## Background
Public broadcasters film sport and landscape from piloted camera drones. Their joint purchasing office tenders for bare frames and spares; crews fit their own motors, electronics and cameras. It wants the frame for a first-person-view cinema drone with eight 9 inch rotors, 200 a year.

## Goals
- Carry a 1.5 kg cinema camera (RED Komodo class) at a take-off mass up to 5 kg. Each rotor lifts up to 25 N.
- Set the camera's tilt from level (within 1 degree) to 50 degrees. The setting must hold at 4 g up, down, fore or aft.
- Change the 0.7 kg battery without tools in 15 seconds, and hold it at the same 4 g.
- Replace a broken arm with hex keys and one spanner, leaving the other arms in place. Few kinds of spare.

## Constraints
- Bare frame with camera mount: at most 900 g, and 420 x 360 x 240 mm at any tilt, to fit the crews' cases.
- Blade tips at least 12 mm from other rotors' blades, and in plan from the electronics housing and anything worked by hand.
- Motors: 28 mm outrunners, four M3 screws on a 19 mm circle.
- Cinema camera: 95 mm wide, two M4 holes in each side, 79 mm apart vertically.
- Pilot's camera: 20 mm wide, M2 side screws, at least 45 degrees of tilt.
- Electronics: speed controller, 30.5 mm square, M3, 16 mm deep; video unit, 25.5 mm square, M2; a strapped flight controller; two SMA antenna sockets, 6.5 mm holes.
- Battery straps: two, 20 mm wide. Accessory plates: four M4 screws, 50.5 x 60.5 mm.
- Outdoor use, dust and damp grass, -5 to 40 °C.
- Price at most EUR 450, with materials and bought parts under EUR 150.
- The maker is a small workshop with lathes, laser cutting, printers, routers, mills and sheet bending; suppliers cast, mould, forge, extrude and coat.

---

## 1. Loads
Eight rotors at 25 N give 200 N. On 5 kg that is 40 m/s², the 4 g of the brief. The camera then pulls 1.5 × 4 × 9.81 = 59 N and the battery 27.5 N.

## 2. Eight rotors in a 420 mm case
A flat ring of eight 9 inch (228.6 mm) rotors needs a radius of at least 228.6 / (2 sin 22.5°) = 299 mm, so its motors stand 597 mm apart. That misses the case. I put the rotors in pairs, above and below four arm tips. The lower rotors lose some efficiency in the wash of the upper ones.

The motor diagonal is 420 mm, with the arms 40° from the cross axis. This leaves 41 mm between front and rear discs, and 22 mm from a disc to the ends of the electronics bay. At 45° the latter falls to 13 mm.

## 3. Sheet material at this price
At 200 frames a year, flat pieces routed from sheet need no moulds.

- **Aluminium** has about twice the density of phenolic laminate and brings the frame to an estimated 1.3 kg. It loses on mass.
- **Carbon laminate** is about seven times as stiff as phenolic, but costs several times as much.
- **Phenolic laminate** suits the price aim, and I use it for every plate, arm, link, strut and rail. Its low stiffness is the main trade-off.

An arm is 10 mm thick and tapers from 17 to 13 mm wide. One rotor pair puts 50 N × 132 mm = 6.6 N m on the outer screw hole. The section there is 11 × 10 mm net, or 183 mm³, so the stress is 36 MPa, about a third of a typical 100 MPa bending strength. Taking 8 GPa, the tip bends about 4 mm.

## 4. Arms that can be replaced singly
Each arm lies between two 4 mm plates, held by M4 screws 43.5 and 78 mm from the centre. The mitred roots butt round a ninth screw and key each other. Every arm is the same piece; two lie turned over. The inner screws end in press nuts, the outer ones in lock nuts that a spanner reaches from below.

A 4 mm motor plate lies on each face of the tip, with four M3 screws through the stack. The arm's 10 mm houses the 3 mm heads of both motors' screws. To change a motor, the crew must therefore open the pod.

## 5. Electronics between the plates
Eight standoffs hold a 3 mm bottom plate 35 mm below the main plate. The speed controller hangs in the middle, with over 18 mm above the open battery latch. Motor leads enter by four windows beside the arms.

Two 2 mm shelves hang fore and aft. The front one is on 25 mm posts. The rear one is on 20 mm posts, because the latch below it stands 11.5 mm off the floor; 25 mm posts would put the shelf into it.

## 6. Holding the camera's tilt
Under the belly, the camera would need landing legs longer than itself. It goes on top, between two links.

A link held only by friction at its pivot must resist 59 N × 104 mm / 2 = 3.1 N m. An M4 screw tightened to 1 N m gives about 1,250 N. At a friction of 0.15, two faces and a mean radius of 4.4 mm, that holds 1.6 N m, so it slips.

A slotted strut on each side closes a triangle instead. At its worst angle the strut carries 59 × 104 / 63 / 2 = 49 N, while the clamp resists 1,250 × 0.15 × 2 = 375 N. Cone washers 12 mm across spread the clamp force beside the slot.

One nut position gives 0.3 to 24° of tilt, and a second gives 13 to 56°. Links and struts are 4 mm thick. The pivots sit in aluminium blocks.

## 7. Changing the battery
Straps straight round the belly are light, but slow to undo. Here the pack stays strapped to a 5 mm plate that slides into two rails from the tail. A rubber pad grips the pack.

One rocker carries two conical catches. Its springs are compressed 3.2 mm at 3.2 N/mm, so two of them at 8.2 mm from the pivot give 0.17 N m. The tabs, 34.5 mm from the pivot, need 5 N at first and 7 N when open. They stick out of the bay on both sides, 16 mm from the rotor discs.

Pulled aft at 4 g, the plate loads the catches along a line 1.1 mm above the pivot. This lifts with 0.03 N m against the springs' 0.17. Pushed forward, the plate moves from about 1 g; after 0.8 mm the closed ends of the rails stop it, with the catches still in their holes. Pulled down at 4 g on one strap alone, the plate bends between the rails. The strap slots cut the channel floor off from them, but the 5 mm strip between the channels could take it all, less one catch hole: 27.5 × 44 / 4 = 303 N mm on (20 − 8.5) × 5² / 6 = 48 mm³, or 6 MPa.

## 8. The nose
Two cheeks slide over the front standoffs and hold the pilot's camera. Their slots allow over 50° of tilt. The antenna sockets sit in eyelets on the main plate.

## Making
- **Routed phenolic laminate:** bottom, main and top plates, arms, motor plates, shelves, links, struts, rails and battery plate. Outlines have radii that a cutter can follow.
- **Milled aluminium 7075-T6, black anodised:** pivot blocks, rocker and its saddle.
- **Turned:** cone washers and catches in the same aluminium; rocker bushes in brass.
- **Printed PETG:** nose cheeks. 200 pairs do not pay for a mould.
- **Laser-cut EPDM sheet:** battery pad.
- **Bought:** stainless screws, nuts, press nuts and springs; stainless standoffs; aluminium shelf posts.

## Assembly
1. Press the nuts into the bottom plate. Screw on rails, saddle and standoffs.
2. Slide in the battery plate with its pad. Fit the springs, then the rocker with its catches, then bushes and rocker screws.
3. Slide the cheeks over the front standoffs.
4. Press the nuts into the top, main and lower motor plates and the links, and build each arm with its motor plates.
5. Screw the first arm between main and top plates. Slide in the others until their roots butt, then tighten all nine screws crosswise.
6. Hang the shelves, set this deck on the standoffs and fit eight screws from above.
7. Make up each camera pivot on the bench. Fit the struts, then the links, then the clamp screws.

Screws without a lock nut or locking patch get thread locker. To free an arm, the crew slackens the ninth screw, which clamps all four roots, and takes out the arm's two M4 screws, the speed controller screw that passes through it and any accessory screw that ends in its notch.

## Check against the brief
- **Rotor load:** the arm carries a single full-thrust load by calculation, at 36 MPa against 100, but this leaves out the stress peak at the screw hole and fatigue. Both must be worked out before release; the centre plates are to be tested at full thrust. The 4 mm of bending may disturb the flight controller. It must be tested before a camera flies; carbon arms of the same shape are the remedy.
- **Tilt:** met, 0.3 to 56°, but steep settings need the clamp screws moved to the second nuts.
- **Tilt held at 4 g:** met by calculation, 49 N against 375 N at 1 N m of tightening. Sideways, only the camera ties the thin links together; to be tested.
- **Battery held at 4 g:** met by calculation for plate and latch, with 0.8 mm of forward movement; the pad's grip on the pack is to be tested.
- **Battery change in 15 seconds:** to be tested. Pushing the plate in may take about 10 N.
- **Arm replacement:** met; one kind of arm fits all four places.
- **Mass:** met without landing legs, about 0.8 kg; to be checked again with them.
- **Size:** met, about 373 × 318 mm, and 211 mm high at the worst tilt.
- **Blade clearance:** met, 16 mm at the latch tabs. The arm mounts, outside the housing, come to about 10 mm from the discs.
- **Equipment:** met for the motor, camera, board, socket, strap and accessory fittings. The speed controller has over 18 mm of depth, and the pilot's camera over 50° of tilt.
- **Outdoor use:** to be tested. Metals are stainless, brass or anodised, but cut laminate edges can take up water. They need a sealer, which is still to be chosen.
- **Price:** not costed. A costing of parts and work must first show at most EUR 450 for the frame and under EUR 150 for materials and bought parts. Phenolic sheet, mould-free processes and the shared arm serve it.
- **Landing:** missed. The aircraft stands on its battery, which takes the wear. A stone or a hard landing can pierce a cell and start a fire, so before release the frame must get detachable legs that hold the pack clear of the ground, keep within the mass limit and stand up to hard landings at 5 kg. Still to be worked out are their length for the tallest pack, a stance that does not tip with the camera on top, and their section and fixing for the landing load. They have to start from the bay, because the lower rotors sweep under the arms, and must leave the tail open for the battery plate. The mass limit leaves about 90 g for them. The model still lacks these legs.

design.py (build123d, millimetres) builds the pieces and their assembly, and ends with product, the parts list, where each made piece names the folder of its shop programs. Its other words: bodies: what moves as one, the first standing still; joins: how the copies of a body hold; joints: a tree, each at 0 in the pose drawn; after: joints that move first; holds_by: the pair that keeps a setting, or hand, or load; lifted: off the floor for this move; stops: copies that meet at the end of a range; loops: pins that close a linkage; springs: their two ends; order: each copy with the way it comes from, and how far; show: about six seconds of the product at work; comes_out: pulls right out; along: threaded on before the wire is fixed; carries: the load of its use; yearly: how many are made in a year; spec: the ratings, loads, sizes and flows of such a product; tools: tool points with their payload. Part 1 of 2:

FILE: design.py
"""Coaxial 9 inch cinema FPV frame kit. x runs to the right, y forward, z up from the underside of the battery pad."""
import math

from build123d import *


LAMINATE = "phenolic laminate"
EDGE = 0.4  # chamfer on both faces of plates, arms, links and struts
END_BREAK = 0.3  # chamfer on the ends of pillars and bushes, and lead-in of seats
TAP_RUN = 3  # pitches of drilled hole past a thread
INSIDE_R = 1.3  # corners of the vents

# Screw holes and press nuts
M2_CLEAR, M3_CLEAR, M4_CLEAR = 2.2, 3.2, 4.2
M2_SINK, M3_SINK, M4_SINK = 4.48, 6.72, 8.96
NUT3_D, NUT3_H, NUT3_SHANK = 5.6, 1.5, 4.2  # broaching nut KFS2-M3; its 4.7 knurl is drawn at the hole's size
NUT4_D, NUT4_H, NUT4_SHANK = 8.7, 2, 6.4  # broaching nut KFS2-M4; its 6.8 knurl is drawn at the hole's size
NUT_REACH, NUT_SEAT, NUT_PLAY = 1.5, 2.3, 0.2  # length of the shank; depth and play of a sunk nut's seat

# The stack, from the floor up
RAIL_T, BOTTOM_T, BAY_H, PLATE_T, ARM_T = 5, 3, 35, 4, 10
GRIP_T, PACK_T, SLIDE_PLAY = 3, 5, 0.2  # battery pad and plate, and the play over and beside the plate
RAIL_Z = GRIP_T + PACK_T + SLIDE_PLAY - RAIL_T
BOTTOM_Z = RAIL_Z + RAIL_T
BAY_Z = BOTTOM_Z + BOTTOM_T
MAIN_Z = BAY_Z + BAY_H
ARM_Z = MAIN_Z + PLATE_T
TOP_Z = ARM_Z + ARM_T
DECK_Z = TOP_Z + PLATE_T

# Arms: lengths from the centre screw
ARM_ANGLE = 40  # from the x axis
MOTOR_R, OUTER_BOLT_R, INNER_BOLT_R = 210, 78, 43.5
ROOT_HALF, NECK_HALF, NECK_R, NECK_BLEND = 8.5, 6.4, 171, 40
ROOT_FLAT, ROOT_GAP, ROOT_CORNER = 2.5, 0.05, 1  # the mitred roots butt round the centre screw and key each other
HEAD_ROOM = 6  # holes in the arm for the heads of motor and board screws, and a notch under the accessory nut

# Motor pods: lengths from the motor's axis; outlines are corners (x, y, radius)
MOTOR_PCD, SHAFT_HOLE = 19, 6.5  # seat of a 28 mm outrunner, 4 x M3
POD_SCREW_X, POD_SCREW_Y = 20.5, 8.5
POD_TIP = [(0, 10.2, 130), (22.6, 13.3, 4.5), (30.2, 0, 4)]
POD_SHOULDER = (-21.8, 13.2, 4.5)
POD_HEEL = [(-23.3, 0, 20), (-26.4, 13.8, 4.5)]
POD_WINDOW = [(15.8, 0, 1.6), (25.4, 4.1, 1.6)]

# Bay
BAY_END, BAY_HALF = 115, 32
STANDOFF_X, STANDOFF_END_Y, STANDOFF_MID_Y = 22, 112.3, 56
STANDOFF_D, STANDOFF_EAR = 5, 4
STANDOFF_THREAD = 8  # depth of the M3 threads
FLANK = [(26, 82, 200), (24, BAY_END, 0)]
BELLY_CORNER = (BAY_HALF, 57.5, 15)
TAIL_ROOT = (33.5, 50.3, 9)
NOSE_ROOT = [(36, 50.2, 3.4), (36, 60, 0), (31, 61, 0)]
NOSE_EDGE = [(20, BAY_END, 0), (0, 110.6, 50)]
EYELET_X, EYELET_Y, EYELET_R, EYELET_HOLE = 36.7, 64.4, 7.4, 6.5  # SMA bulkhead socket
EYELET_SEAT, EYELET_SINK = 10, 1.5  # recess for the socket's nut
EYELET_BLENDS = 3, 4.5
EAR_BLEND = 2
VENT_Y = 78.7  # centre of each group of vents, and of the shelf below it
ARROW_VENT = [(0, 7.5, INSIDE_R), (7, 26.8, INSIDE_R)]
SIDE_VENT_X = 13
SIDE_VENT = [(3.3, 0, 0), (3.3, 11.2, INSIDE_R), (0.4, 11.2, INSIDE_R), (-3.7, 0, 6)]
BELLY_ARROW_Y, BELLY_SIDE_Y = -15, 32

# Centre plates
WAIST = (54, 0, 200)
LOBE_HALF, LOBE_R = 7.6, 7.5  # round each outer arm bolt
LOBE_SIDE, LOBE_SIDE_BLEND, LOBE_END, LOBE_END_BLEND = 68, 15, 70, 8
TOP_END = (0, 40.6, 104)
LEAD_WINDOW = [(32.8, 4.2, 2.5), (48.3, 4.2, 2.5), (49.6, 17.5, 5), (41, 23, 6), (32.8, 17, 5)]
TIE_X, TIE_HOLE = 44, 2.5
STACK = 30.5  # 30.5 mm M3 board pattern; its screws drop in through top plate and arms
ACCESSORY_X, ACCESSORY_Y = 50.5, 60.5

# Shelves
SHELF_T, SHELF_PITCH = 2, 35.4
SHELF_EAR = 2.75
POST_D, FRONT_POST_H, REAR_POST_H = 3.5, 25, 20
POST_THREAD = 5  # depth of the M2 threads
VIDEO_PATTERN = 25.5  # 25.5 mm M2 video unit pattern
TONGUE_W, TONGUE_REACH = 8, 27.5
STRAP_SLOT_L, STRAP_SLOT_W, STRAP_SLOT_X = 23, 2, (6, 12.3)

# Camera mount
LINK_GAP, LINK_T, LINK_W = 95, 4, 14.5  # the gap takes a RED Komodo
LINK_PIVOT_Y, STRUT_PIVOT_Y, PIVOT_H = -37, 40, 8
LEG_L, LEG_ANGLE, ELBOW_BLEND = 85.5, 10, 2.5
CAMERA_LOW, CAMERA_PITCH, CLAMP_PITCH = 7, 79, 39.5  # two M4 in each side of the camera, two clamp nuts between them
TILT = 18
SLOT_FROM, SLOT_TO = 60, 113
BLOCK_W, BLOCK_BASE, BLOCK_BOSS_R, BLOCK_PITCH, BLOCK_BLEND, BLOCK_EAR = 7.5, 4.5, 6.5, 22.4, 1.6, 4.6
HEX_AF, HEX_DEPTH, HEX_R = 7.3, 4.4, 0.8  # holds an ISO 10511 M4 nut; its depth
CONE_D, CONE_TOP_D, CONE_H, CONE_RIM, CONE_BORE = 12, 8.6, 5, 1, 7.2
CONE_FLOOR = 2.8  # under a DIN 6912 head: the clamp screw ends 0.8 short of the camera, more than screw and sheets vary

# Battery rails
RAIL_X, RAIL_Y, RAIL_PITCH, RAIL_L = 27, -13, 35, 80
RAIL_IN, RAIL_OUT, RAIL_IN_R, RAIL_OUT_R, RAIL_BEVEL = 6, 5, 4, 2, 1.2
REBATE_W, WING_T = 3, 2  # the battery plate's wings run between the lips and the bottom plate
REBATE_H = WING_T + SLIDE_PLAY
MOUTH_L, MOUTH_FLARE, MOUTH_DROP = 8, 1, 2  # lead-in at the tail end of each rebate
STOP_GAP = 0.8  # the rebates close this far ahead of the latched plate's tapered nose, so that the catches drop in before it stops

# Battery plate, drawn about its catch holes. The pack lies on the pad below the rails, in two 20 mm straps that cross the
# plate in channels. The catches ride up the ramp at its nose and the sloping walls of the front channel
PACK_L, PACK_CORNER, NOSE_FROM, NOSE_TAPER, NOSE_BLEND, NOSE_RAMP = 86, 3, 30, 30, 6, 3.5
CHANNEL_Y, CHANNEL_W, CHANNEL_L, CHANNEL_DEPTH, CHANNEL_SLOT = 22.5, 35, 21, 2, 3
WING_HALF = RAIL_X - RAIL_IN + REBATE_W - SLIDE_PLAY
KEEL_HALF = RAIL_X - RAIL_IN - 2 * SLIDE_PLAY
NOSE_HALF = WING_HALF - (PACK_L / 2 - NOSE_FROM) * math.tan(math.radians(NOSE_TAPER))
GRIP_RUBBER = "rubber EPDM"
GRIP_INSET, GRIP_R = 0.5, 1  # of the pad from the plate's edges and slots, and its corners

# Battery latch: the rocker and its saddle are drawn about the pivot
LATCH_Y, LATCH_H = -46.5, 8.5
ROCKER_NOSE, ROCKER_TAIL, ROCKER_TOP, TAIL_UNDER, HUB_UNDER, PAD_TOP, PAD_HEEL = 39, -39.5, 3, -1, -3, -2, 28.5
PAD_GAP = 0.5  # under the rocker's pad with a plate latched, so that the springs seat the catches in it
PAD_UNDER, ROCKER_EDGE = PAD_GAP - LATCH_H, 0.6
ROCKER_BACK = [(0, ROCKER_TOP, 60), (21, 0.8, 12), (PAD_HEEL, PAD_TOP, 4)]
ROCKER_BELLY = [(PAD_HEEL, PAD_UNDER, 0), (23, HUB_UNDER, 8), (-1.5, HUB_UNDER, 3), (-6, TAIL_UNDER, 4)]
PAD_HALF, HUB_HALF, STEM_HALF, TAB_REACH, TAB_W = 18, 13, 10, 41.5, 10
ROCKER_PLAN = [(PAD_HALF, ROCKER_NOSE, 5), (PAD_HALF, 27, 10), (HUB_HALF, 6, 20), (HUB_HALF, -6, 20), (STEM_HALF, -17, 20),
               (STEM_HALF, ROCKER_TAIL + TAB_W, 5.5), (TAB_REACH, ROCKER_TAIL + TAB_W, 4.9), (TAB_REACH, ROCKER_TAIL, 4.9)]
LUG_W, LUG_L, LUG_R, LUG_PLAY, FORK_L, FORK_R = 11.6, 6, 1, 0.2, 9, 1.6
SADDLE_T, SADDLE_SCREW_X, SADDLE_SCREW_Y, SADDLE_THREAD = 5, 10, -1.5, 3
SADDLE_PLAN = [(15, 4, 2), (15, -5, 2), (8, -12, 2)]  # its outline under the rocker
BUSH_SEAT, BUSH_PLAY, BUSH_BORE, PIVOT_THREAD = 4, 0.05, 2.55, 2.5
BUSH_L = HUB_HALF + LUG_PLAY - LUG_W / 2
SPRING_X, SPRING_Y, SPRING_SEAT, SPRING_LOW, SPRING_HIGH = 4, -8.2, 5, -7.5, 1.8
SPRING_D, SPRING_WIRE, SPRING_FREE, SPRING_COILS = 4.5, 0.6, 12.5, 6
CATCH_X, CATCH_Y, CATCH_HOLE, CATCH_SWING = 12, 33, 11, 0.5
CATCH_D, CATCH_BORE = 9, 5.7
# Each catch is a cone that wedges in its hole in the battery plate and takes up the play. Its front flank stands square
# to the line from the pivot, so that a pull aft cannot lift it and it lifts without moving the pack
CATCH_SEAT, CATCH_TAPER, CATCH_BITE, CATCH_SINK = 8.5, 19, 2.5, 3.3
CATCH_H = PAD_GAP + BOTTOM_T + SLIDE_PLAY + CATCH_BITE
CATCH_TIP_D = CATCH_SEAT - 2 * CATCH_BITE * math.tan(math.radians(CATCH_TAPER))
CATCH_CONE = (CATCH_D - CATCH_TIP_D) / 2 / math.tan(math.radians(CATCH_TAPER))
CATCH_NUT_AF, CATCH_NUT_DEPTH = 5.7, 3.6  # pocket that holds an ISO 10511 M3 nut
PACK_Y = LATCH_Y + CATCH_Y

# Nose cheeks, drawn about their standoff
CHEEK_PLASTIC = "PETG"
CHEEK_BORE, CHEEK_LEAD = STANDOFF_D + 0.2, 0.4  # slides over its standoff by hand
CHEEK_H = BAY_H + 0.05  # a little taller than the standoff, so that the plates nip it
PIP_X, PIP_Y, PIP_D, PIP_H, DIMPLE_D = -7, 0.2, 2.4, 0.9, 2.6  # a pip under its foot keys it to the bottom plate
PILOT_W = 20  # micro FPV camera, M2 side screws
CHEEK_IN = PILOT_W / 2 - STANDOFF_X
CHEEK_TIP, CHEEK_TIP_T, CHEEK_NOSE_H, CHEEK_SQUARE, CHEEK_CURVE, CHEEK_WALL = 18, 2.8, 10, 3.2, 30, 2
CHEEK_PLAN = [(CHEEK_IN, 0.5), (-1, -3), (3.2, 2), (CHEEK_IN + CHEEK_TIP_T, CHEEK_TIP), (CHEEK_IN, CHEEK_TIP)]
RECESS_Y, RECESS_Z, RECESS_L, RECESS_H, RECESS_R, RECESS_FLARE = 12.3, 17.2, 9.2, 10, 0.6, 6
PILOT_Y, PILOT_Z, PILOT_ARC_R, PILOT_ARC_FROM, PILOT_ARC = 11.8, 20, 5.5, -110, 60

BASE = (Align.CENTER, Align.CENTER, Align.MIN)
HANG = (Align.CENTER, Align.CENTER, Align.MAX)
SIDES = (1, -1)  # right, left
CORNERS = ((1, 1), (-1, 1), (-1, -1), (1, -1))  # front right, front left, rear left, rear right


def polar(r, angle, across=0):
    a = math.radians(angle)
    return r * math.cos(a) - across * math.sin(a), r * math.sin(a) + across * math.cos(a)


def four(x, y):
    return [(sx * x, sy * y) for sx, sy in CORNERS]


def both_x(half):
    """The corners of one half, and their mirror image across the y axis."""
    return half + [(-x, y, r) for x, y, r in reversed(half) if x]


def both_y(half):
    """The corners of one half, and their mirror image across the x axis."""
    return half + [(x, -y, r) for x, y, r in reversed(half) if y]


def aft(corners):
    return [(x, -y, r) for x, y, r in reversed(corners)]


def nearest(sketch, x, y):
    return sketch.vertices().sort_by_distance((x, y, 0))[0]


def outline(corners):
    """A polygon of (x, y, radius) corners, each rounded to its radius."""
    area = sum(a[0] * b[1] - a[1] * b[0] for a, b in zip(corners, corners[1:] + corners[:1]))
    with BuildSketch() as shape:
        Polygon(*[c[:2] for c in (corners if area > 0 else corners[::-1])], align=None)
        for x, y, r in corners:
            if r:
                fillet(nearest(shape, x, y), r)
    return shape.sketch


def kinks(sketch):
    """The sharp corners of a sketch's outer edge."""
    edges = sketch.face().outer_wire().edges()
    ways = lambda v: [e.tangent_at(t) for e in edges for t in (0, 1) if (e.position_at(t) - v.center()).length < 1e-4]
    return [v for v in sketch.face().outer_wire().vertices() if ways(v)[0].cross(ways(v)[1]).length > 0.02]


def rims(part):
    """The edges round a flat piece's two faces."""
    faces = part.faces().filter_by(Plane.XY).sort_by(Axis.Z)
    return faces[0].edges() + faces[-1].edges()


def under(points, z=0):
    """Places for holes that enter from below."""
    return [Pos(x, y, z) * Rot(180, 0, 0) for x, y in points]


def on(points, z):
    return [Pos(x, y, z) for x, y in points]


def lead_in(d):
    """The diameter of the chamfer at a hole's mouth."""
    return d + 2 * END_BREAK


# Hole patterns
OUTER_BOLTS = four(*polar(OUTER_BOLT_R, ARM_ANGLE))
INNER_BOLTS = four(*polar(INNER_BOLT_R, ARM_ANGLE)) + [(0, 0)]
ROOT_BOLTS = [(INNER_BOLT_R, 0), (OUTER_BOLT_R, 0)]
STACK_HOLES = four(STACK / 2, STACK / 2)
ARM_STACK_HOLE = polar(STACK / math.sqrt(2), 45 - ARM_ANGLE)
ACCESSORY_NUTS = four(ACCESSORY_X / 2, ACCESSORY_Y / 2)
ARM_NOTCH = polar(ACCESSORY_X / 2, -ARM_ANGLE, ACCESSORY_Y / 2)
TIE_HOLES = [(s * TIE_X, 0) for s in SIDES]
EYELETS = [(s * EYELET_X, EYELET_Y) for s in SIDES]
VENT_HOLES = [(0, s * VENT_Y) for s in SIDES]
END_STANDOFFS = four(STANDOFF_X, STANDOFF_END_Y)
STANDOFFS = END_STANDOFFS + four(STANDOFF_X, STANDOFF_MID_Y)
SHELF_HOLES = four(SHELF_PITCH / 2, SHELF_PITCH / 2)
VIDEO_HOLES = four(VIDEO_PATTERN / 2, VIDEO_PATTERN / 2)
FRONT_POSTS = [(x, y + VENT_Y) for x, y in SHELF_HOLES]
REAR_POSTS = [(x, y - VENT_Y) for x, y in SHELF_HOLES]
POD_SCREWS = four(POD_SCREW_X, POD_SCREW_Y)
MOTOR_HOLES = four(*polar(MOTOR_PCD / 2, 45))
LINK_X = LINK_GAP / 2
STRUT_X = LINK_X + LINK_T
REAR_BLOCKS = [(s * (LINK_X - BLOCK_W / 2), LINK_PIVOT_Y) for s in SIDES]
FRONT_BLOCKS = [(s * (STRUT_X - BLOCK_W / 2), STRUT_PIVOT_Y) for s in SIDES]
BLOCK_HOLES = [(0, s * BLOCK_PITCH / 2) for s in SIDES]
BLOCK_SCREWS = [(x, y + dy) for x, y in REAR_BLOCKS + FRONT_BLOCKS for _, dy in BLOCK_HOLES]
RAIL_HOLES = [(0, k * RAIL_PITCH) for k in (-1, 0, 1)]
RAIL_SCREWS = [(s * RAIL_X, RAIL_Y + y) for s in SIDES for _, y in RAIL_HOLES]
SADDLE_HOLES = [(s * SADDLE_SCREW_X, SADDLE_SCREW_Y) for s in SIDES]
SADDLE_SCREWS = [(x, LATCH_Y + y) for x, y in SADDLE_HOLES]
SPRINGS = [(s * SPRING_X, SPRING_Y) for s in SIDES]
CATCHES = [(s * CATCH_X, CATCH_Y) for s in SIDES]
CHANNELS = [(0, s * CHANNEL_Y) for s in SIDES]
PACK_HOLES = [(x, 0) for x, _ in CATCHES]
DIMPLES = [(s * (STANDOFF_X + PIP_X), STANDOFF_END_Y + PIP_Y) for s in SIDES]
CATCH_HOLES = [(x, LATCH_Y + y + CATCH_SWING) for x, y in CATCHES]
ELBOW = polar(LEG_L, LEG_ANGLE)
CAMERA_HOLES = [(ELBOW[0], ELBOW[1] + CAMERA_LOW + k * CAMERA_PITCH) for k in (0, 1)]
CLAMP_NUTS = [(ELBOW[0], ELBOW[1] + CAMERA_LOW + (CAMERA_PITCH + s * CLAMP_PITCH) / 2) for s in SIDES]  # upper for low tilts, lower for steep ones

# One corner of the centre plates, from the waist round an outer arm bolt
LOBE = [(*polar(LOBE_SIDE, ARM_ANGLE, -LOBE_HALF), LOBE_SIDE_BLEND),
        (*polar(OUTER_BOLT_R + LOBE_HALF, ARM_ANGLE, -LOBE_HALF), LOBE_R),
        (*polar(OUTER_BOLT_R + LOBE_HALF, ARM_ANGLE, LOBE_HALF), LOBE_R),
        (*polar(LOBE_END, ARM_ANGLE, LOBE_HALF), LOBE_END_BLEND)]


def lead_windows():
    """The four windows by which the motor leads enter the bay."""
    with BuildSketch() as windows:
        for sx, sy in CORNERS:
            add(outline([(sx * x, sy * y, r) for x, y, r in LEAD_WINDOW]))
    return windows.sketch


def arrow_vents(y):
    with BuildSketch() as vents:
        with Locations(Pos(0, y), Pos(0, y) * Rot(0, 0, 180)):
            add(outline(both_x(ARROW_VENT)))
    return vents.sketch


def side_vents(y, turn=0):
    with BuildSketch() as vents:
        with Locations(Pos(SIDE_VENT_X, y) * Rot(0, 0, turn), Pos(-SIDE_VENT_X, y) * Rot(0, 0, turn + 180)):
            add(outline(both_y(SIDE_VENT)[1:]))
    return vents.sketch


def arm_sketch():
    side_root = (ROOT_GAP + ROOT_HALF / math.tan(math.radians(ARM_ANGLE)), -ROOT_HALF, ROOT_CORNER)
    end_root = (ROOT_GAP + ROOT_HALF * math.tan(math.radians(ARM_ANGLE)), ROOT_HALF, ROOT_CORNER)
    side_flat = (ROOT_GAP + ROOT_FLAT, -ROOT_FLAT * math.tan(math.radians(ARM_ANGLE)), ROOT_CORNER)
    end_flat = (ROOT_GAP + ROOT_FLAT, ROOT_FLAT / math.tan(math.radians(ARM_ANGLE)), ROOT_CORNER)
    tip = [(NECK_R, NECK_HALF, NECK_BLEND)] + [(MOTOR_R + x, y, r) for x, y, r in [POD_SHOULDER] + POD_TIP]
    with BuildSketch() as shape:
        add(outline([side_root, side_flat, end_flat, end_root] + both_y(tip)))
        with Locations((ARM_NOTCH[0], ARM_NOTCH[1] + HEAD_ROOM / 2)):
            SlotCenterToCenter(HEAD_ROOM, HEAD_ROOM, rotation=90, mode=Mode.SUBTRACT)
        fillet(kinks(shape), ROOT_CORNER)
        with Locations((MOTOR_R, 0)):
            add(outline(both_y(POD_WINDOW)), mode=Mode.SUBTRACT)
    return shape.sketch


def make_arm():
    """Both left and right: two of the four lie turned over."""
    with BuildPart() as arm:
        extrude(arm_sketch(), ARM_T / 2, both=True)
        chamfer(rims(arm), EDGE)
        with Locations(*on(ROOT_BOLTS, ARM_T / 2), *under(ROOT_BOLTS, -ARM_T / 2)):
            CounterSinkHole(M4_CLEAR / 2, lead_in(M4_CLEAR) / 2, counter_sink_angle=90)
        with Locations(ARM_STACK_HOLE):
            Hole(HEAD_ROOM / 2)
        with Locations((MOTOR_R, 0)):
            Hole(SHAFT_HOLE / 2)
            with Locations(*MOTOR_HOLES):
                Hole(HEAD_ROOM / 2)
            with Locations(*POD_SCREWS):
                Hole(M3_CLEAR / 2)
    return arm.part


def motor_plate_sketch():
    with BuildSketch() as shape:
        add(outline(both_y(POD_HEEL + POD_TIP)))
        add(outline(both_y(POD_WINDOW)), mode=Mode.SUBTRACT)
    return shape.sketch


def motor_plate(corner_hole):
    with BuildPart() as plate:
        extrude(motor_plate_sketch(), PLATE_T)
        chamfer(rims(plate), EDGE)
        Hole(SHAFT_HOLE / 2)
        with Locations(*MOTOR_HOLES):
            Hole(M3_CLEAR / 2)
        with Locations(*POD_SCREWS):
            Hole(corner_hole / 2)
    return plate.part


def make_upper_motor_plate():
    return motor_plate(M3_CLEAR)


def make_lower_motor_plate():
    return motor_plate(NUT3_SHANK)


def top_plate_sketch():
    with BuildSketch() as shape:
        add(outline(both_x(aft(LOBE + [TOP_END]) + [WAIST] + LOBE + [TOP_END])))
        with Locations(*[(x, y + math.copysign(BLOCK_PITCH / 2, y)) for x, y in REAR_BLOCKS + FRONT_BLOCKS]):
            Circle(BLOCK_EAR)
        fillet(kinks(shape), EAR_BLEND)
        add(lead_windows(), mode=Mode.SUBTRACT)
    return shape.sketch


def make_top_plate():
    with BuildPart() as plate:
        extrude(top_plate_sketch(), PLATE_T)
        chamfer(rims(plate), EDGE)
        with Locations(*on(OUTER_BOLTS + INNER_BOLTS, PLATE_T)):
            CounterSinkHole(M4_CLEAR / 2, lead_in(M4_CLEAR) / 2, counter_sink_angle=90)
        with Locations(*STACK_HOLES):
            Hole(HEAD_ROOM / 2)
        with Locations(*TIE_HOLES):
            Hole(TIE_HOLE / 2)
        with Locations(*under(ACCESSORY_NUTS)):  # press nuts sunk clear of the arms
            CounterBoreHole(NUT4_SHANK / 2, (NUT4_D + NUT_PLAY) / 2, NUT_SEAT)
        with Locations(*under(BLOCK_SCREWS)):
            CounterBoreHole(NUT3_SHANK / 2, (NUT3_D + NUT_PLAY) / 2, NUT_SEAT)
    return plate.part


def main_plate_sketch():
    with BuildSketch() as shape:
        add(outline(both_x(aft(LOBE + [TAIL_ROOT] + FLANK) + [WAIST] + LOBE + NOSE_ROOT + FLANK + NOSE_EDGE)))
        with Locations(*EYELETS):
            Circle(EYELET_R)
        for x, y in EYELETS:
            fillet(nearest(shape, x, y - EYELET_R), EYELET_BLENDS[0])
            fillet(ShapeList(kinks(shape)).sort_by_distance((x - math.copysign(EYELET_R, x), y, 0))[0], EYELET_BLENDS[1])
        with Locations(*END_STANDOFFS):
            Circle(STANDOFF_EAR)
        fillet(kinks(shape), EAR_BLEND)
        add(lead_windows(), mode=Mode.SUBTRACT)
        for s in SIDES:
            add([arrow_vents(s * VENT_Y), side_vents(s * VENT_Y)], mode=Mode.SUBTRACT)
    return shape.sketch


def make_main_plate():
    with BuildPart() as plate:
        extrude(main_plate_sketch(), PLATE_T)
        chamfer(rims(plate), EDGE)
        with Locations(*on(OUTER_BOLTS, PLATE_T)):
            CounterSinkHole(M4_CLEAR / 2, lead_in(M4_CLEAR) / 2, counter_sink_angle=90)
        with Locations(*INNER_BOLTS):
            Hole(NUT4_SHANK / 2)
        with Locations(*STANDOFFS, *VENT_HOLES):
            Hole(M3_CLEAR / 2)
        with Locations(*STACK_HOLES):  # the eight-channel speed controller hangs here, with 18 mm of room over the open latch
            Hole(M3_CLEAR / 2)
        with Locations(*TIE_HOLES):
            Hole(TIE_HOLE / 2)
        with Locations(*on(EYELETS, PLATE_T)):
            CounterBoreHole(EYELET_HOLE / 2, EYELET_SEAT / 2, EYELET_SINK)
        with Locations(*on(FRONT_POSTS + REAR_POSTS, PLATE_T)):
            CounterSinkHole(M2_CLEAR / 2, M2_SINK / 2, counter_sink_angle=90)
    return plate.part


def bottom_plate_sketch():
    with BuildSketch() as shape:
        add(outline(both_x(aft([BELLY_CORNER] + FLANK) + [BELLY_CORNER] + FLANK)))
        with Locations(*END_STANDOFFS):
            Circle(STANDOFF_EAR)
        fillet(kinks(shape), EAR_BLEND)
        for s in SIDES:
            add([arrow_vents(s * VENT_Y), side_vents(s * VENT_Y)], mode=Mode.SUBTRACT)
        add([arrow_vents(BELLY_ARROW_Y), side_vents(BELLY_SIDE_Y, 180)], mode=Mode.SUBTRACT)
    return shape.sketch


def make_bottom_plate():
    with BuildPart() as plate:
        extrude(bottom_plate_sketch(), BOTTOM_T)
        chamfer(rims(plate), EDGE)
        with Locations(*RAIL_SCREWS):
            Hole(NUT3_SHANK / 2)
        with Locations(*CATCH_HOLES):
            Hole(CATCH_HOLE / 2)
        with Locations(*under(STANDOFFS + SADDLE_SCREWS)):
            CounterSinkHole(M3_CLEAR / 2, M3_SINK / 2, counter_sink_angle=90)
        with Locations(*under(DIMPLES, BOTTOM_T)):
            Cone(DIMPLE_D / 2, 0, DIMPLE_D / 2, align=BASE, mode=Mode.SUBTRACT)
    return plate.part


def shelf_sketch(front):
    with BuildSketch() as shape:
        Rectangle(SHELF_PITCH, SHELF_PITCH)
        with Locations(*SHELF_HOLES):
            Circle(SHELF_EAR)
        if front:  # a tongue to tie the antenna leads to
            Rectangle(TONGUE_W, TONGUE_REACH, align=(Align.CENTER, Align.MAX))
        fillet(kinks(shape), EAR_BLEND)
        if not front:
            with Locations(*[(s * x, 0) for s in SIDES for x in STRAP_SLOT_X]):
                SlotOverall(STRAP_SLOT_L, STRAP_SLOT_W, rotation=90, mode=Mode.SUBTRACT)
    return shape.sketch


def make_front_shelf():
    with BuildPart() as shelf:
        extrude(shelf_sketch(True), SHELF_T)
        with Locations(*VIDEO_HOLES):
            Hole(M2_CLEAR / 2)
        with Locations(*under(SHELF_HOLES)):
            CounterSinkHole(M2_CLEAR / 2, M2_SINK / 2, counter_sink_angle=90)
    return shelf.part


def make_rear_shelf():
    with BuildPart() as shelf:
        extrude(shelf_sketch(False), SHELF_T)
        with Locations(*under(SHELF_HOLES)):
            CounterSinkHole(M2_CLEAR / 2, M2_SINK / 2, counter_sink_angle=90)
    return shelf.part


def link_sketch():
    """Drawn with the camera level."""
    with BuildSketch() as shape:
        with BuildLine():
            Polyline((0, 0), ELBOW, CAMERA_HOLES[1])
            offset(amount=LINK_W / 2)
        make_face()
        fillet(kinks(shape), ELBOW_BLEND)
    return shape.sketch


def make_right_link():
    with BuildPart() as link:
        extrude(link_sketch(), LINK_T, dir=(0, 0, 1))
        chamfer(rims(link), EDGE)
        with Locations((0, 0, LINK_T)):
            CounterSinkHole(M4_CLEAR / 2, lead_in(M4_CLEAR) / 2, counter_sink_angle=90)
        with Locations(*on(CAMERA_HOLES, LINK_T)):  # the strut sweeps over the camera's screws
            CounterSinkHole(M4_CLEAR / 2, M4_SINK / 2, counter_sink_angle=90)
        with Locations(*under(CLAMP_NUTS)):
            CounterBoreHole(NUT4_SHANK / 2, (NUT4_D + NUT_PLAY) / 2, NUT_SEAT)
    return link.part


def make_left_link():
    with BuildPart() as link:
        add(mirror(make_right_link(), Plane.XY, mode=Mode.PRIVATE))
    return link.part


def strut_sketch():
    with BuildSketch() as shape:
        with Locations((SLOT_TO / 2, 0)):
            SlotCenterToCenter(SLOT_TO, LINK_W)
        with Locations(((SLOT_FROM + SLOT_TO) / 2, 0)):
            SlotCenterToCenter(SLOT_TO - SLOT_FROM, M4_CLEAR, mode=Mode.SUBTRACT)
    return shape.sketch


def make_strut():
    with BuildPart() as strut:
        extrude(strut_sketch(), LINK_T)
        chamfer(rims(strut), EDGE)
        with Locations((0, 0, LINK_T), *under([(0, 0)])):
            CounterSinkHole(M4_CLEAR / 2, lead_in(M4_CLEAR) / 2, counter_sink_angle=90)
    return strut.part


def block_profile():
    end = (BLOCK_PITCH + BLOCK_W) / 2
    with BuildSketch() as shape:
        with BuildLine():
            Polyline((BLOCK_BOSS_R, PIVOT_H), (BLOCK_BOSS_R, BLOCK_BASE), (end, BLOCK_BASE), (end, 0),
                     (-end, 0), (-end, BLOCK_BASE), (-BLOCK_BOSS_R, BLOCK_BASE), (-BLOCK_BOSS_R, PIVOT_H))
            ThreePointArc((-BLOCK_BOSS_R, PIVOT_H), (0, PIVOT_H + BLOCK_BOSS_R), (BLOCK_BOSS_R, PIVOT_H))
        make_face()
        fillet([nearest(shape, s * BLOCK_BOSS_R, BLOCK_BASE) for s in SIDES], BLOCK_BLEND)
    return shape.sketch


def nut_pocket(flats, *places):
    with BuildSketch() as shape:
        with Locations(*places):
            RegularPolygon(flats / 2, 6, major_radius=False)
        fillet(shape.vertices(), HEX_R)
    return shape.sketch


def make_pivot_block():
    """The link bears on its +x face; the lock nut lies in the other."""
    with BuildPart() as block:
        extrude(Plane.YZ * block_profile(), BLOCK_W / 2, both=True)
        with BuildSketch():
            SlotCenterToCenter(BLOCK_PITCH, BLOCK_W, rotation=90)
        extrude(amount=PIVOT_H + BLOCK_BOSS_R + 1, mode=Mode.INTERSECT)
        extrude(Plane.YZ.offset(-BLOCK_W / 2) * nut_pocket(HEX_AF, (0, PIVOT_H)), HEX_DEPTH, mode=Mode.SUBTRACT)
        chamfer(block.faces().sort_by(Axis.X)[0].inner_wires()[0].edges(), END_BREAK)
        with Locations(Pos(BLOCK_W / 2, 0, PIVOT_H) * Rot(0, 90, 0)):
            CounterSinkHole(M4_CLEAR / 2, lead_in(M4_CLEAR) / 2, counter_sink_angle=90)
        with Locations(*BLOCK_HOLES):
            Hole(M3_CLEAR / 2)
    return block.part


def turned(profile):
    """A piece of (radius, z) corners, turned about z."""
    with BuildPart() as piece:
        with BuildSketch(Plane.XZ):
            Polygon(*profile, align=None)
        revolve(axis=Axis.Z)
    return piece.part


def make_cone_washer():
    return turned([(M4_CLEAR / 2, 0), (CONE_D / 2, 0), (CONE_D / 2, CONE_RIM), (CONE_TOP_D / 2, CONE_H),
                   (CONE_BORE / 2, CONE_H), (CONE_BORE / 2, CONE_FLOOR), (M4_CLEAR / 2, CONE_FLOOR)])


def rail_sketch():
    return outline(both_y([(-RAIL_IN, RAIL_L / 2, RAIL_IN_R), (RAIL_OUT, RAIL_L / 2, RAIL_OUT_R)]))


def rebate_sketch():
    """Flared at the tail, and closed at the front along the taper of the battery plate's nose."""
    wall, taper = REBATE_W - RAIL_IN, math.tan(math.radians(NOSE_TAPER))
    end, clear = PACK_Y - RAIL_Y + NOSE_FROM + STOP_GAP - SLIDE_PLAY / taper, 2 * RAIL_IN
    return outline([(wall + 2 * MOUTH_FLARE, -RAIL_L / 2 - MOUTH_L, 0), (wall, MOUTH_L - RAIL_L / 2, NOSE_BLEND), (wall, end, NOSE_BLEND),
                    (-clear, end + (wall + clear) / taper, 0), (-clear, -RAIL_L / 2 - MOUTH_L, 0)])


def make_right_rail():
    """The lip points to -x; the battery plate slides between it and the bottom plate."""
    lip = RAIL_T - REBATE_H
    with BuildPart() as rail:
        extrude(rail_sketch(), RAIL_T)
        with BuildPart(mode=Mode.SUBTRACT):
            extrude(rebate_sketch(), RAIL_T)
            with BuildSketch(Plane.YZ):
                Polygon((-RAIL_L / 2, lip - MOUTH_DROP), (MOUTH_L - RAIL_L / 2, lip), (RAIL_L / 2, lip), (RAIL_L / 2, RAIL_T), (-RAIL_L / 2, RAIL_T), align=None)
            extrude(amount=RAIL_L, both=True, mode=Mode.INTERSECT)
        with BuildSketch(Plane.XZ):
            with Locations((-RAIL_IN, 0)):
                RegularPolygon(RAIL_BEVEL, 4)
        extrude(amount=RAIL_L, both=True, mode=Mode.SUBTRACT)
        with Locations(*under(RAIL_HOLES)):
            CounterSinkHole(M3_CLEAR / 2, M3_SINK / 2, counter_sink_angle=90)
    return rail.part


def make_left_rail():
    with BuildPart() as rail:
        add(mirror(make_right_rail(), Plane.YZ, mode=Mode.PRIVATE))
    return rail.part


def channel_floors():
    with BuildSketch() as floors:
        with Locations(*CHANNELS):
            RectangleRounded(CHANNEL_W, CHANNEL_L, CHANNEL_SLOT / 2)
    return floors.sketch


def strap_slots():
    with BuildSketch() as slots:
        with Locations(*four((CHANNEL_W - CHANNEL_SLOT) / 2, CHANNEL_Y)):
            SlotOverall(CHANNEL_L, CHANNEL_SLOT, rotation=90)
    return slots.sketch


def battery_plate_sketch():
    with BuildSketch() as shape:
        add(outline(both_x([(WING_HALF, -PACK_L / 2, PACK_CORNER), (WING_HALF, NOSE_FROM, NOSE_BLEND), (NOSE_HALF, PACK_L / 2, PACK_CORNER)])))
        add(strap_slots(), mode=Mode.SUBTRACT)
    return shape.sketch


def make_battery_plate():
    """One to each pack. Its keel hangs between the lips of the rails."""
    with BuildPart() as plate:
        extrude(battery_plate_sketch(), PACK_T)
        chamfer(rims(plate), EDGE)
        with Locations(*[(s * (KEEL_HALF + REBATE_W), 0) for s in SIDES]):
            Box(2 * REBATE_W, PACK_L, PACK_T - WING_T, align=BASE, mode=Mode.SUBTRACT)
        with BuildSketch(Plane.YZ):
            with Locations((PACK_L / 2, PACK_T)):
                RegularPolygon(NOSE_RAMP, 4)
        extrude(amount=WING_HALF, both=True, mode=Mode.SUBTRACT)
        extrude(Plane.XY.offset(PACK_T - CHANNEL_DEPTH) * channel_floors(), CHANNEL_DEPTH, taper=-45, mode=Mode.SUBTRACT)
        for slot in strap_slots().faces():  # breaks the edges that the straps bend over
            extrude(Plane.XY.offset(PACK_T - CHANNEL_DEPTH - EDGE) * slot, CHANNEL_DEPTH + EDGE, taper=-45, mode=Mode.SUBTRACT)
        with Locations(*PACK_HOLES):
            Hole(CATCH_SEAT / 2)
    return plate.part


def battery_pad_sketch():
    """Notched where the straps come out of the plate."""
    side, notch = KEEL_HALF - GRIP_INSET, CHANNEL_W / 2 - CHANNEL_SLOT - GRIP_INSET
    near, far = (CHANNEL_Y + s * (CHANNEL_L / 2 + GRIP_INSET) for s in (-1, 1))
    quarter = [(x, y, GRIP_R) for x, y in ((side, near), (notch, near), (notch, far), (side, far), (NOSE_HALF - GRIP_INSET, PACK_L / 2 - GRIP_INSET))]
    with BuildSketch() as shape:
        add(outline(both_x(aft(quarter) + quarter)))
        with Locations(*PACK_HOLES):
            Circle(CATCH_SEAT / 2, mode=Mode.SUBTRACT)
    return shape.sketch


def make_battery_pad():
    """Self-adhesive; it grips the pack and holds it and its straps clear of the rails."""
    with BuildPart() as pad:
        extrude(battery_pad_sketch(), GRIP_T)
    return pad.part


def rocker_profile():
    return outline([(ROCKER_TAIL, TAIL_UNDER, 0), (ROCKER_TAIL, ROCKER_TOP, 0)] + ROCKER_BACK
                   + [(ROCKER_NOSE, PAD_TOP, 0), (ROCKER_NOSE, PAD_UNDER, 0)] + ROCKER_BELLY)


def rocker_plan():
    with BuildSketch() as shape:
        add(outline(both_x(ROCKER_PLAN)))
        RectangleRounded(LUG_W + 2 * LUG_PLAY, FORK_L, FORK_R, mode=Mode.SUBTRACT)
    return shape.sketch


def make_rocker():
    with BuildPart() as rocker:
        extrude(Plane.XY.offset(-LATCH_H) * rocker_plan(), LATCH_H + ROCKER_TOP)
        chamfer(rocker.faces().sort_by(Axis.Z)[-1].outer_wire().edges(), ROCKER_EDGE)
        extrude(Plane.YZ * rocker_profile(), TAB_REACH + 1, both=True, mode=Mode.INTERSECT)
        with Locations(*[Pos(s * HUB_HALF, 0, 0) * Rot(0, 90 * s, 0) for s in SIDES]):
            CounterSinkHole(BUSH_SEAT / 2, BUSH_SEAT / 2 + END_BREAK, HUB_HALF, counter_sink_angle=90)
        extrude(Plane.XY.offset(PAD_TOP) * nut_pocket(CATCH_NUT_AF, *CATCHES), -CATCH_NUT_DEPTH, mode=Mode.SUBTRACT)
        with Locations(*CATCHES):
            Hole(M3_CLEAR / 2)
        with Locations(*on(SPRINGS, SPRING_HIGH)):  # spring seats
            Cylinder(SPRING_SEAT / 2, LATCH_H, align=HANG, mode=Mode.SUBTRACT)
    return rocker.part


def saddle_plan():
    return outline(both_x(SADDLE_PLAN))


def lug_plan():
    return outline([(x, y, LUG_R) for x, y in four(LUG_W / 2, LUG_L / 2)])


def make_saddle():
    with BuildPart() as saddle:
        extrude(Plane.XY.offset(-LATCH_H) * saddle_plan(), SADDLE_T)
        extrude(Plane.XY.offset(-LATCH_H) * lug_plan(), LATCH_H + ROCKER_TOP)
        chamfer(saddle.faces().sort_by(Axis.Z)[-1].edges(), EDGE)
        with Locations(Rot(0, 90, 0)):
            Hole(PIVOT_THREAD / 2)
        with Locations(*SADDLE_HOLES):
            Hole(SADDLE_THREAD / 2)
        with Locations(*on(SPRINGS, SADDLE_T - LATCH_H)):  # spring seats
            CounterSinkHole(SPRING_SEAT / 2, SPRING_SEAT / 2 + END_BREAK, SADDLE_T - LATCH_H - SPRING_LOW, counter_sink_angle=90)
    return saddle.part


def make_catch():
    """Hangs from the rocker's pad; the ramp of the battery plate passes under its tip and lifts it."""
    return turned([(M3_CLEAR / 2, 0), (CATCH_D / 2, 0), (CATCH_D / 2, CATCH_H - CATCH_CONE), (CATCH_TIP_D / 2, CATCH_H),
                   (CATCH_BORE / 2, CATCH_H), (CATCH_BORE / 2, CATCH_H - CATCH_SINK), (M3_CLEAR / 2, CATCH_H - CATCH_SINK)])


def make_bush():
    """Its screw clamps it to the saddle, and the rocker turns on it."""
    r = (BUSH_SEAT - BUSH_PLAY) / 2
    return turned([(BUSH_BORE / 2, 0), (r - END_BREAK, 0), (r, END_BREAK), (r, BUSH_L), (BUSH_BORE / 2, BUSH_L)])


def make_right_cheek():
    low, high = (CHEEK_H - CHEEK_NOSE_H) / 2, (CHEEK_H + CHEEK_NOSE_H) / 2
    with BuildPart() as cheek:
        with BuildSketch():
            Polygon(*CHEEK_PLAN, align=None)
        extrude(amount=CHEEK_H)
        with BuildSketch(Plane.YZ):
            with BuildLine():
                Polyline((CHEEK_SQUARE, CHEEK_H), (-STANDOFF_EAR, CHEEK_H), (-STANDOFF_EAR, 0), (CHEEK_SQUARE, 0))
                RadiusArc((CHEEK_SQUARE, 0), (CHEEK_TIP, low), -CHEEK_CURVE)
                Line((CHEEK_TIP, low), (CHEEK_TIP, high))
                RadiusArc((CHEEK_TIP, high), (CHEEK_SQUARE, CHEEK_H), -CHEEK_CURVE)
            make_face()
        extrude(amount=STANDOFF_X, both=True, mode=Mode.INTERSECT)
        Cylinder(STANDOFF_EAR, CHEEK_H, align=BASE)
        with Locations(*under([(0, 0)])):
            CounterSinkHole(CHEEK_BORE / 2, CHEEK_BORE / 2 + CHEEK_LEAD, counter_sink_angle=90)
        with Locations(*under([(PIP_X, PIP_Y)])):
            Cone(PIP_D / 2, PIP_D / 2 - PIP_H, PIP_H, align=BASE)
        with BuildSketch(Plane.YZ.offset(CHEEK_IN + CHEEK_WALL)):  # recess for the camera's screw heads
            with Locations((RECESS_Y, RECESS_Z)):
                RectangleRounded(RECESS_L, RECESS_H, RECESS_R)
        extrude(amount=-CHEEK_IN, taper=-RECESS_FLARE, mode=Mode.SUBTRACT)
        with BuildSketch(Plane.YZ.offset(CHEEK_IN)):  # the camera's pivot hole and tilt slot
            with Locations((PILOT_Y, PILOT_Z)):
                Circle(M2_CLEAR / 2)
            with BuildLine(mode=Mode.PRIVATE) as swing:
                CenterArc((PILOT_Y, PILOT_Z), PILOT_ARC_R, PILOT_ARC_FROM, PILOT_ARC)
            SlotArc(swing.edge(), M2_CLEAR)
        extrude(amount=CHEEK_WALL, mode=Mode.SUBTRACT)
    return cheek.part


def make_left_cheek():
    with BuildPart() as cheek:
        add(mirror(make_right_cheek(), Plane.YZ, mode=Mode.PRIVATE))
    return cheek.part


# Bought parts
CAP_HEADS = {2.5: (4.5, 2), 3: (5.5, 2.5), 4: (7, 3)}  # ISO 4762: head, key
SUNK_HEADS = {2: (M2_SINK, 1.3), 3: (M3_SINK, 2)}  # ISO 10642: head, key
LOW_HEAD, PIVOT_SCREW_L, CLAMP_SCREW_L = 2.8, 16, 10  # DIN 6912 M4: height of the head, lengths
STANDOFF = (STANDOFF_D, BAY_H, 3, 0.5, STANDOFF_THREAD)  # across, length, thread, pitch, depth of thread
LONG_POST, SHORT_POST = ((POST_D, length, 2, 0.4, POST_THREAD) for length in (FRONT_POST_H, REAR_POST_H))
LOCK_NUTS = {3: (5.5, 2.4, 1.6), 4: (7, 3.2, 1.8)}  # ISO 10511: across flats, height of the hexagon and of the crown


def make_cap_screw(d, length, low_head=None):
    head, key = CAP_HEADS[d]
    height = low_head or d
    with BuildPart() as screw:
        Cylinder(head / 2, height, align=BASE)
        Cylinder(d / 2, length, align=HANG)
        ends = screw.edges().filter_by(GeomType.CIRCLE).sort_by(Axis.Z)
        chamfer([ends[0], ends[-1]], d / 10)
        with BuildSketch(Plane.XY.offset(height)):
            RegularPolygon(key / 2, 6, major_radius=False)
        extrude(amount=-0.55 * height, mode=Mode.SUBTRACT)
    return screw.part


def make_sunk_screw(d, length):
    head, key = SUNK_HEADS[d]
    with BuildPart() as screw:
        add(turned([(0, 0), (0, -length), (0.4 * d, -length), (d / 2, 0.1 * d - length), (d / 2, (d - head) / 2), (head / 2, 0)]))
        with BuildSketch():
            RegularPolygon(key / 2, 6, major_radius=False)
        extrude(amount=-0.44 * d, mode=Mode.SUBTRACT)
    return screw.part


def make_lock_nut(d):
    flats, height, crown = LOCK_NUTS[d]
    with BuildPart() as nut:
        with BuildSketch():
            RegularPolygon(flats / 2, 6, major_radius=False)
        extrude(amount=height)
        add(turned([(0, 0), (0.49 * flats, 0), (0.6 * flats, 0.08 * flats), (0.6 * flats, height - 0.08 * flats), (0.49 * flats, height), (0, height)]), mode=Mode.INTERSECT)
        with Locations((0, 0, height)):
            Cylinder(0.47 * flats, crown, align=BASE)
        fillet(nut.edges().sort_by(Axis.Z)[-1], crown / 3)
        Hole(d / 2)
    return nut.part


def make_press_nut(d, body, height, shank):
    """The body stands on z = 0; the knurled shank reaches down into the plate."""
    return turned([(d / 2, -NUT_REACH), (shank / 2 - END_BREAK, -NUT_REACH), (shank / 2, END_BREAK - NUT_REACH), (shank / 2, 0), (body / 2, 0),
                   (body / 2, height - END_BREAK), (body / 2 - END_BREAK, height), (d / 2, height)])


def make_pillar(d, length, thread, pitch, depth):
    """A round standoff, tapped at both ends."""
    drill = (thread - pitch) / 2
    bottom = depth + TAP_RUN * pitch
    point = bottom + drill / math.tan(math.radians(59))
    end = [(0, point), (drill, bottom), (drill, depth), (thread / 2, depth), (thread / 2, 0), (d / 2 - END_BREAK, 0), (d / 2, END_BREAK)]
    return turned(end + [(r, length - z) for r, z in reversed(end)])


def make_spring():
    with BuildPart() as spring:
        Cylinder(SPRING_D / 2, SPRING_HIGH - SPRING_LOW, align=BASE)
        Hole(SPRING_D / 2 - SPRING_WIRE)
    return spring.part


# The camera mount as it is set: each link and strut close a triangle at the upper clamp nut
PIVOT_Z = DECK_Z + PIVOT_H
LATCH_Z = BAY_Z + LATCH_H
WING_Z = GRIP_T + PACK_T - WING_T / 2
PIVOT_SPAN = STRUT_PIVOT_Y - LINK_PIVOT_Y
CLAMP_ARM = math.hypot(*CLAMP_NUTS[0])
CLAMP_ANGLE = math.degrees(math.atan2(CLAMP_NUTS[0][1], CLAMP_NUTS[0][0])) + TILT
CLAMP_Y, CLAMP_Z = (a + b for a, b in zip((LINK_PIVOT_Y, PIVOT_Z), polar(CLAMP_ARM, CLAMP_ANGLE)))


def strut_angle(turn):
    """How a strut stands when its link has turned so far from the set tilt."""
    y, z = polar(CLAMP_ARM, CLAMP_ANGLE + turn)
    return math.degrees(math.atan2(z, y - PIVOT_SPAN))


STRUT_ANGLE = strut_angle(0)
# A link comes down onto the front block with the camera level, and goes up until the clamp screw meets the slot's end
TILT_DOWN = math.degrees(math.asin((LINK_W / 2 + BLOCK_BOSS_R) / PIVOT_SPAN)) - LEG_ANGLE - TILT
TILT_UP = math.degrees(math.acos((CLAMP_ARM**2 + PIVOT_SPAN**2 - (SLOT_TO + (M4_CLEAR - 4) / 2) ** 2) / (2 * CLAMP_ARM * PIVOT_SPAN))) - CLAMP_ANGLE
# The rocker's tail comes down onto the bottom plate
LATCH_LIFT = math.degrees(math.asin(LATCH_H / math.hypot(ROCKER_TAIL, TAIL_UNDER)) - math.atan(TAIL_UNDER / ROCKER_TAIL))
# The battery plate leaves the rails; a catch rides on top of it once the aft edge of its tip has risen by its bite
PACK_OUT = PACK_Y + PACK_L / 2 - RAIL_Y + RAIL_L / 2
CATCH_HEEL = (CATCH_Y - CATCH_TIP_D / 2, PAD_UNDER - CATCH_H)
LATCH_RIDE = math.degrees(math.asin((CATCH_HEEL[1] + CATCH_BITE) / math.hypot(*CATCH_HEEL)) - math.atan(CATCH_HEEL[1] / CATCH_HEEL[0]))

RAMP_FOOT = PACK_L / 2 + CATCH_TIP_D / 2  # how far out the plate is when its nose reaches the catches

if __name__ == "__main__":
    arm, upper_plate, lower_plate = make_arm(), make_upper_motor_plate(), make_lower_motor_plate()
    standoff, long_post, short_post = make_pillar(*STANDOFF), make_pillar(*LONG_POST), make_pillar(*SHORT_POST)
    block, strut, washer = make_pivot_block(), make_strut(), make_cone_washer()
    catch, bush, spring = make_catch(), make_bush(), make_spring()
    press_nut_3 = make_press_nut(3, NUT3_D, NUT3_H, NUT3_SHANK)
    press_nut_4 = make_press_nut(4, NUT4_D, NUT4_H, NUT4_SHANK)
    lock_nut, catch_nut = make_lock_nut(4), make_lock_nut(3)
    cap = {size: make_cap_screw(*size) for size in ((2.5, 12), (3, 8), (3, 10), (3, 20), (4, 20), (4, 25))}
    pivot_screw, clamp_screw = make_cap_screw(4, PIVOT_SCREW_L, LOW_HEAD), make_cap_screw(4, CLAMP_SCREW_L, LOW_HEAD)
    sunk = {size: make_sunk_screw(*size) for size in ((2, 6), (2, 8), (3, 8), (3, 10))}

    def outward(side, x, y, z):
        """A place on one side of the frame, with its z pointing away from the middle."""
        return Location(Plane((side * x, y, z), x_dir=(0, 1, 0), z_dir=(side, 0, 0)))

    headings = [Rot(0, 0, math.degrees(math.atan2(y, x))) for x, y in OUTER_BOLTS]
    pods = [heading * Pos(MOTOR_R, 0, 0) for heading in headings]
    links = [outward(1, s * LINK_X, LINK_PIVOT_Y, PIVOT_Z) * Rot(0, 0, TILT) for s in SIDES]
    pivots = [outward(s, x, y, PIVOT_Z) for x, y in ((LINK_X, LINK_PIVOT_Y), (STRUT_X, STRUT_PIVOT_Y)) for s in SIDES]
    clamps = [outward(s, STRUT_X, CLAMP_Y, CLAMP_Z) for s in SIDES]
    latch = Pos(0, LATCH_Y, LATCH_Z)
    front_shelf_z, rear_shelf_z = MAIN_Z - FRONT_POST_H - SHELF_T, MAIN_Z - REAR_POST_H - SHELF_T

    assembly = Compound(children=[
        Pos(0, 0, BOTTOM_Z) * make_bottom_plate(),  # Bottom plate-1
        Pos(0, 0, MAIN_Z) * make_main_plate(),  # Main plate-1
        Pos(0, 0, TOP_Z) * make_top_plate(),  # Top plate-1
        *[heading * Pos(0, 0, ARM_Z + ARM_T / 2) * Rot(180 * (k % 2), 0, 0) * arm for k, heading in enumerate(headings)],  # Arm
        *[pod * Pos(0, 0, TOP_Z) * upper_plate for pod in pods],  # Upper motor plate
        *[pod * Pos(0, 0, MAIN_Z) * lower_plate for pod in pods],  # Lower motor plate
        *[pod * place * cap[3, 20] for pod in pods for place in on(POD_SCREWS, DECK_Z)],  # Pod screw
        *[pod * place * press_nut_3 for pod in pods for place in under(POD_SCREWS, MAIN_Z)],  # Pod press nut
        *[place * cap[4, 25] for place in on(OUTER_BOLTS, DECK_Z)],  # Outer arm screw
        *[place * lock_nut for place in under(OUTER_BOLTS, MAIN_Z)],  # Arm lock nut
        *[place * cap[4, 20] for place in on(INNER_BOLTS, DECK_Z)],  # Inner arm screw
        *[place * press_nut_4 for place in under(INNER_BOLTS, MAIN_Z)],  # Arm press nut
        *[place * press_nut_4 for place in under(ACCESSORY_NUTS, TOP_Z + NUT_SEAT)],  # Accessory press nut
        *[place * standoff for place in on(STANDOFFS, BAY_Z)],  # Standoff
        *[place * cap[3, 10] for place in on(STANDOFFS, ARM_Z)],  # Roof screw
        *[place * sunk[3, 8] for place in under(STANDOFFS + SADDLE_SCREWS, BOTTOM_Z)],  # Belly screw
        Pos(STANDOFF_X, STANDOFF_END_Y, BAY_Z) * make_right_cheek(),  # Right cheek-1
        Pos(-STANDOFF_X, STANDOFF_END_Y, BAY_Z) * make_left_cheek(),  # Left cheek-1
        Pos(0, VENT_Y, front_shelf_z) * make_front_shelf(),  # Front shelf-1
        Pos(0, -VENT_Y, rear_shelf_z) * make_rear_shelf(),  # Rear shelf-1
        *[place * long_post for place in on(FRONT_POSTS, front_shelf_z + SHELF_T)],  # Long post
        *[place * short_post for place in on(REAR_POSTS, rear_shelf_z + SHELF_T)],  # Short post
        *[place * sunk[2, 8] for place in on(FRONT_POSTS + REAR_POSTS, ARM_Z)],  # Post screw
        *[place * sunk[2, 6] for place in under(FRONT_POSTS, front_shelf_z) + under(REAR_POSTS, rear_shelf_z)],  # Shelf screw
        *[Pos(x, y, DECK_Z) * Rot(0, 0, 180 * (x < 0)) * block for x, y in REAR_BLOCKS + FRONT_BLOCKS],  # Pivot block
        *[place * cap[3, 8] for place in on(BLOCK_SCREWS, DECK_Z + BLOCK_BASE)],  # Block screw
        *[place * press_nut_3 for place in under(BLOCK_SCREWS, TOP_Z + NUT_SEAT)],  # Block press nut
        links[0] * make_right_link(),  # Right link-1
        links[1] * make_left_link(),  # Left link-1
        *[link * Pos(x, y, s * NUT_SEAT) * Rot(90 + 90 * s, 0, 0) * press_nut_4 for s, link in zip(SIDES, links) for x, y in CLAMP_NUTS],  # Link press nut
        *[pivot * Rot(0, 0, s * STRUT_ANGLE) * strut for s, pivot in zip(SIDES, pivots[2:])],  # Strut
        *[place * Pos(0, 0, LINK_T) * washer for place in pivots + clamps],  # Cone washer
        *[pivot * Pos(0, 0, LINK_T + CONE_FLOOR) * pivot_screw for pivot in pivots],  # Pivot screw
        *[pivot * Pos(0, 0, HEX_DEPTH - BLOCK_W) * Rot(180, 0, 0) * lock_nut for pivot in pivots],  # Pivot lock nut
        *[clamp * Pos(0, 0, LINK_T + CONE_FLOOR) * clamp_screw for clamp in clamps],  # Clamp screw
        Pos(RAIL_X, RAIL_Y, RAIL_Z) * make_right_rail(),  # Right rail-1
        Pos(-RAIL_X, RAIL_Y, RAIL_Z) * make_left_rail(),  # Left rail-1
        *[place * sunk[3, 10] for place in under(RAIL_SCREWS, RAIL_Z)],  # Rail screw
        *[place * press_nut_3 for place in on(RAIL_SCREWS, BAY_Z)],  # Rail press nut
        Pos(0, PACK_Y, GRIP_T) * make_battery_plate(),  # Battery plate-1
        Pos(0, PACK_Y, 0) * make_battery_pad(),  # Battery pad-1
        latch * make_saddle(),  # Saddle-1
        latch * make_rocker(),  # Rocker-1
        *[latch * place * spring for place in on(SPRINGS, SPRING_LOW)],  # Latch spring
        *[outward(s, LUG_W / 2, LATCH_Y, LATCH_Z) * bush for s in SIDES],  # Bush
        *[outward(s, LUG_W / 2 + BUSH_L, LATCH_Y, LATCH_Z) * cap[2.5, 12] for s in SIDES],  # Rocker screw
        *[latch * place * catch for place in under(CATCHES, PAD_UNDER)],  # Catch
        *[latch * place * cap[3, 10] for place in under(CATCHES, PAD_UNDER - CATCH_H + CATCH_SINK)],  # Catch screw
        *[latch * place * catch_nut for place in on(CATCHES, PAD_TOP - CATCH_NUT_DEPTH)],  # Catch nut
    ])


def copies(name, last, first=1):
    return [f"{name}-{k}" for k in range(first, last + 1)]


def carbon(folder):
    return {"folder": folder, "material": LAMINATE, "finish": "#27282a plastic"}


def anodised(folder):
    return {"folder": folder, "material": "aluminium 7075-T6", "finish": "black anodised"}


def stainless(name):
    return {"bought": name, "finish": "stainless steel"}


def thread(male, d, pitch, start, end):
    return [{"male": male, "d": d, "pitch": pitch, "from": [0, 0, start], "to": [0, 0, end]}]


def press_nut(d, pitch, height, grams):
    return {**stainless(f"broaching press nut KFS2-M{d}, knurled shank"), "material": "stainless steel 303", "grams": grams, "threads": thread(False, d, pitch, height, -NUT_REACH)}


def low_head_screw(length, grams, kind=""):
    return {**stainless(f"low head socket screw DIN 6912 M4x{length}{kind}"), "material": "stainless steel 304", "grams": grams, "threads": thread(True, 4, 0.7, 0, -length)}


def pillar(size, material, finish, grams):
    across, length, d, pitch, depth = size
    return {"bought": f"round standoff M{d}x{length}, female both ends, {across} mm across", "material": material, "finish": finish, "grams": grams,
            "threads": thread(False, d, pitch, 0, depth) + thread(False, d, pitch, length, length - depth)}


def put(names, way, travel=30):
    return {"put": [names] if isinstance(names, str) else names, "from": way, "travel": travel}


def group(name, first, *steps):
    return {"group": name, "steps": [{"put": [first]}, *steps]}


def arm_screws(k):
    return [put(f"Inner arm screw-{k}", UP, 40), put(f"Outer arm screw-{k}", UP, 40), put(f"Arm lock nut-{k}", DOWN)]


def washered(screw, washer, inward):
    """A cone washer is threaded onto its screw, and the two go in together."""
    return group(screw, screw, put(f"Cone washer-{washer}", inward))


def pivot(name, k, bar, out, inward):
    """A pivot is made up lying on the bench, with its nut shut in under the block, and then screwed to the top plate."""
    return [washered(f"Pivot screw-{k}", k, inward),
            group(name, f"Pivot block-{k}", put(f"Pivot lock nut-{k}", inward, 12), put(bar, out), put(f"@Pivot screw-{k}", out)),
            put(f"@{name}", UP, 60),
            put(copies("Block screw", 2 * k, 2 * k - 1), UP)]


UP, DOWN, RIGHT, LEFT, FORE, AFT = [0, 0, 1], [0, 0, -1], [1, 0, 0], [-1, 0, 0], [0, 1, 0], [0, -1, 0]
PRESS_NUT_3, PRESS_NUT_4 = press_nut(3, 0.5, NUT3_H, 0.3), press_nut(4, 0.7, NUT4_H, 1)
CAMERA_KG = 1.5
CAMERA_Y, CAMERA_Z = (LINK_PIVOT_Y + polar(ELBOW[0], TILT, ELBOW[1] + CAMERA_LOW + CAMERA_PITCH / 2)[0],
                      PIVOT_Z + polar(ELBOW[0], TILT, ELBOW[1] + CAMERA_LOW + CAMERA_PITCH / 2)[1])  # its weight is taken between its side screws
POD_THRUST = 50  # N: two 2816 motors with 9 inch propellers on six cells, at 55 A each
PACK_LOAD = 15  # N: half of a 0.7 kg pack at 4 g
MOUNT = (("right", 1, 1, RIGHT, LEFT), ("left", -1, 2, LEFT, RIGHT))  # name, side, copy number, outward, inward

# The kit is sold bare: motors, propellers, boards, leads, cameras and battery are the buyer's, so it has no drives and no cables.
product = {
    "name": "9 inch coaxial cinema FPV frame",
    "yearly": 200,
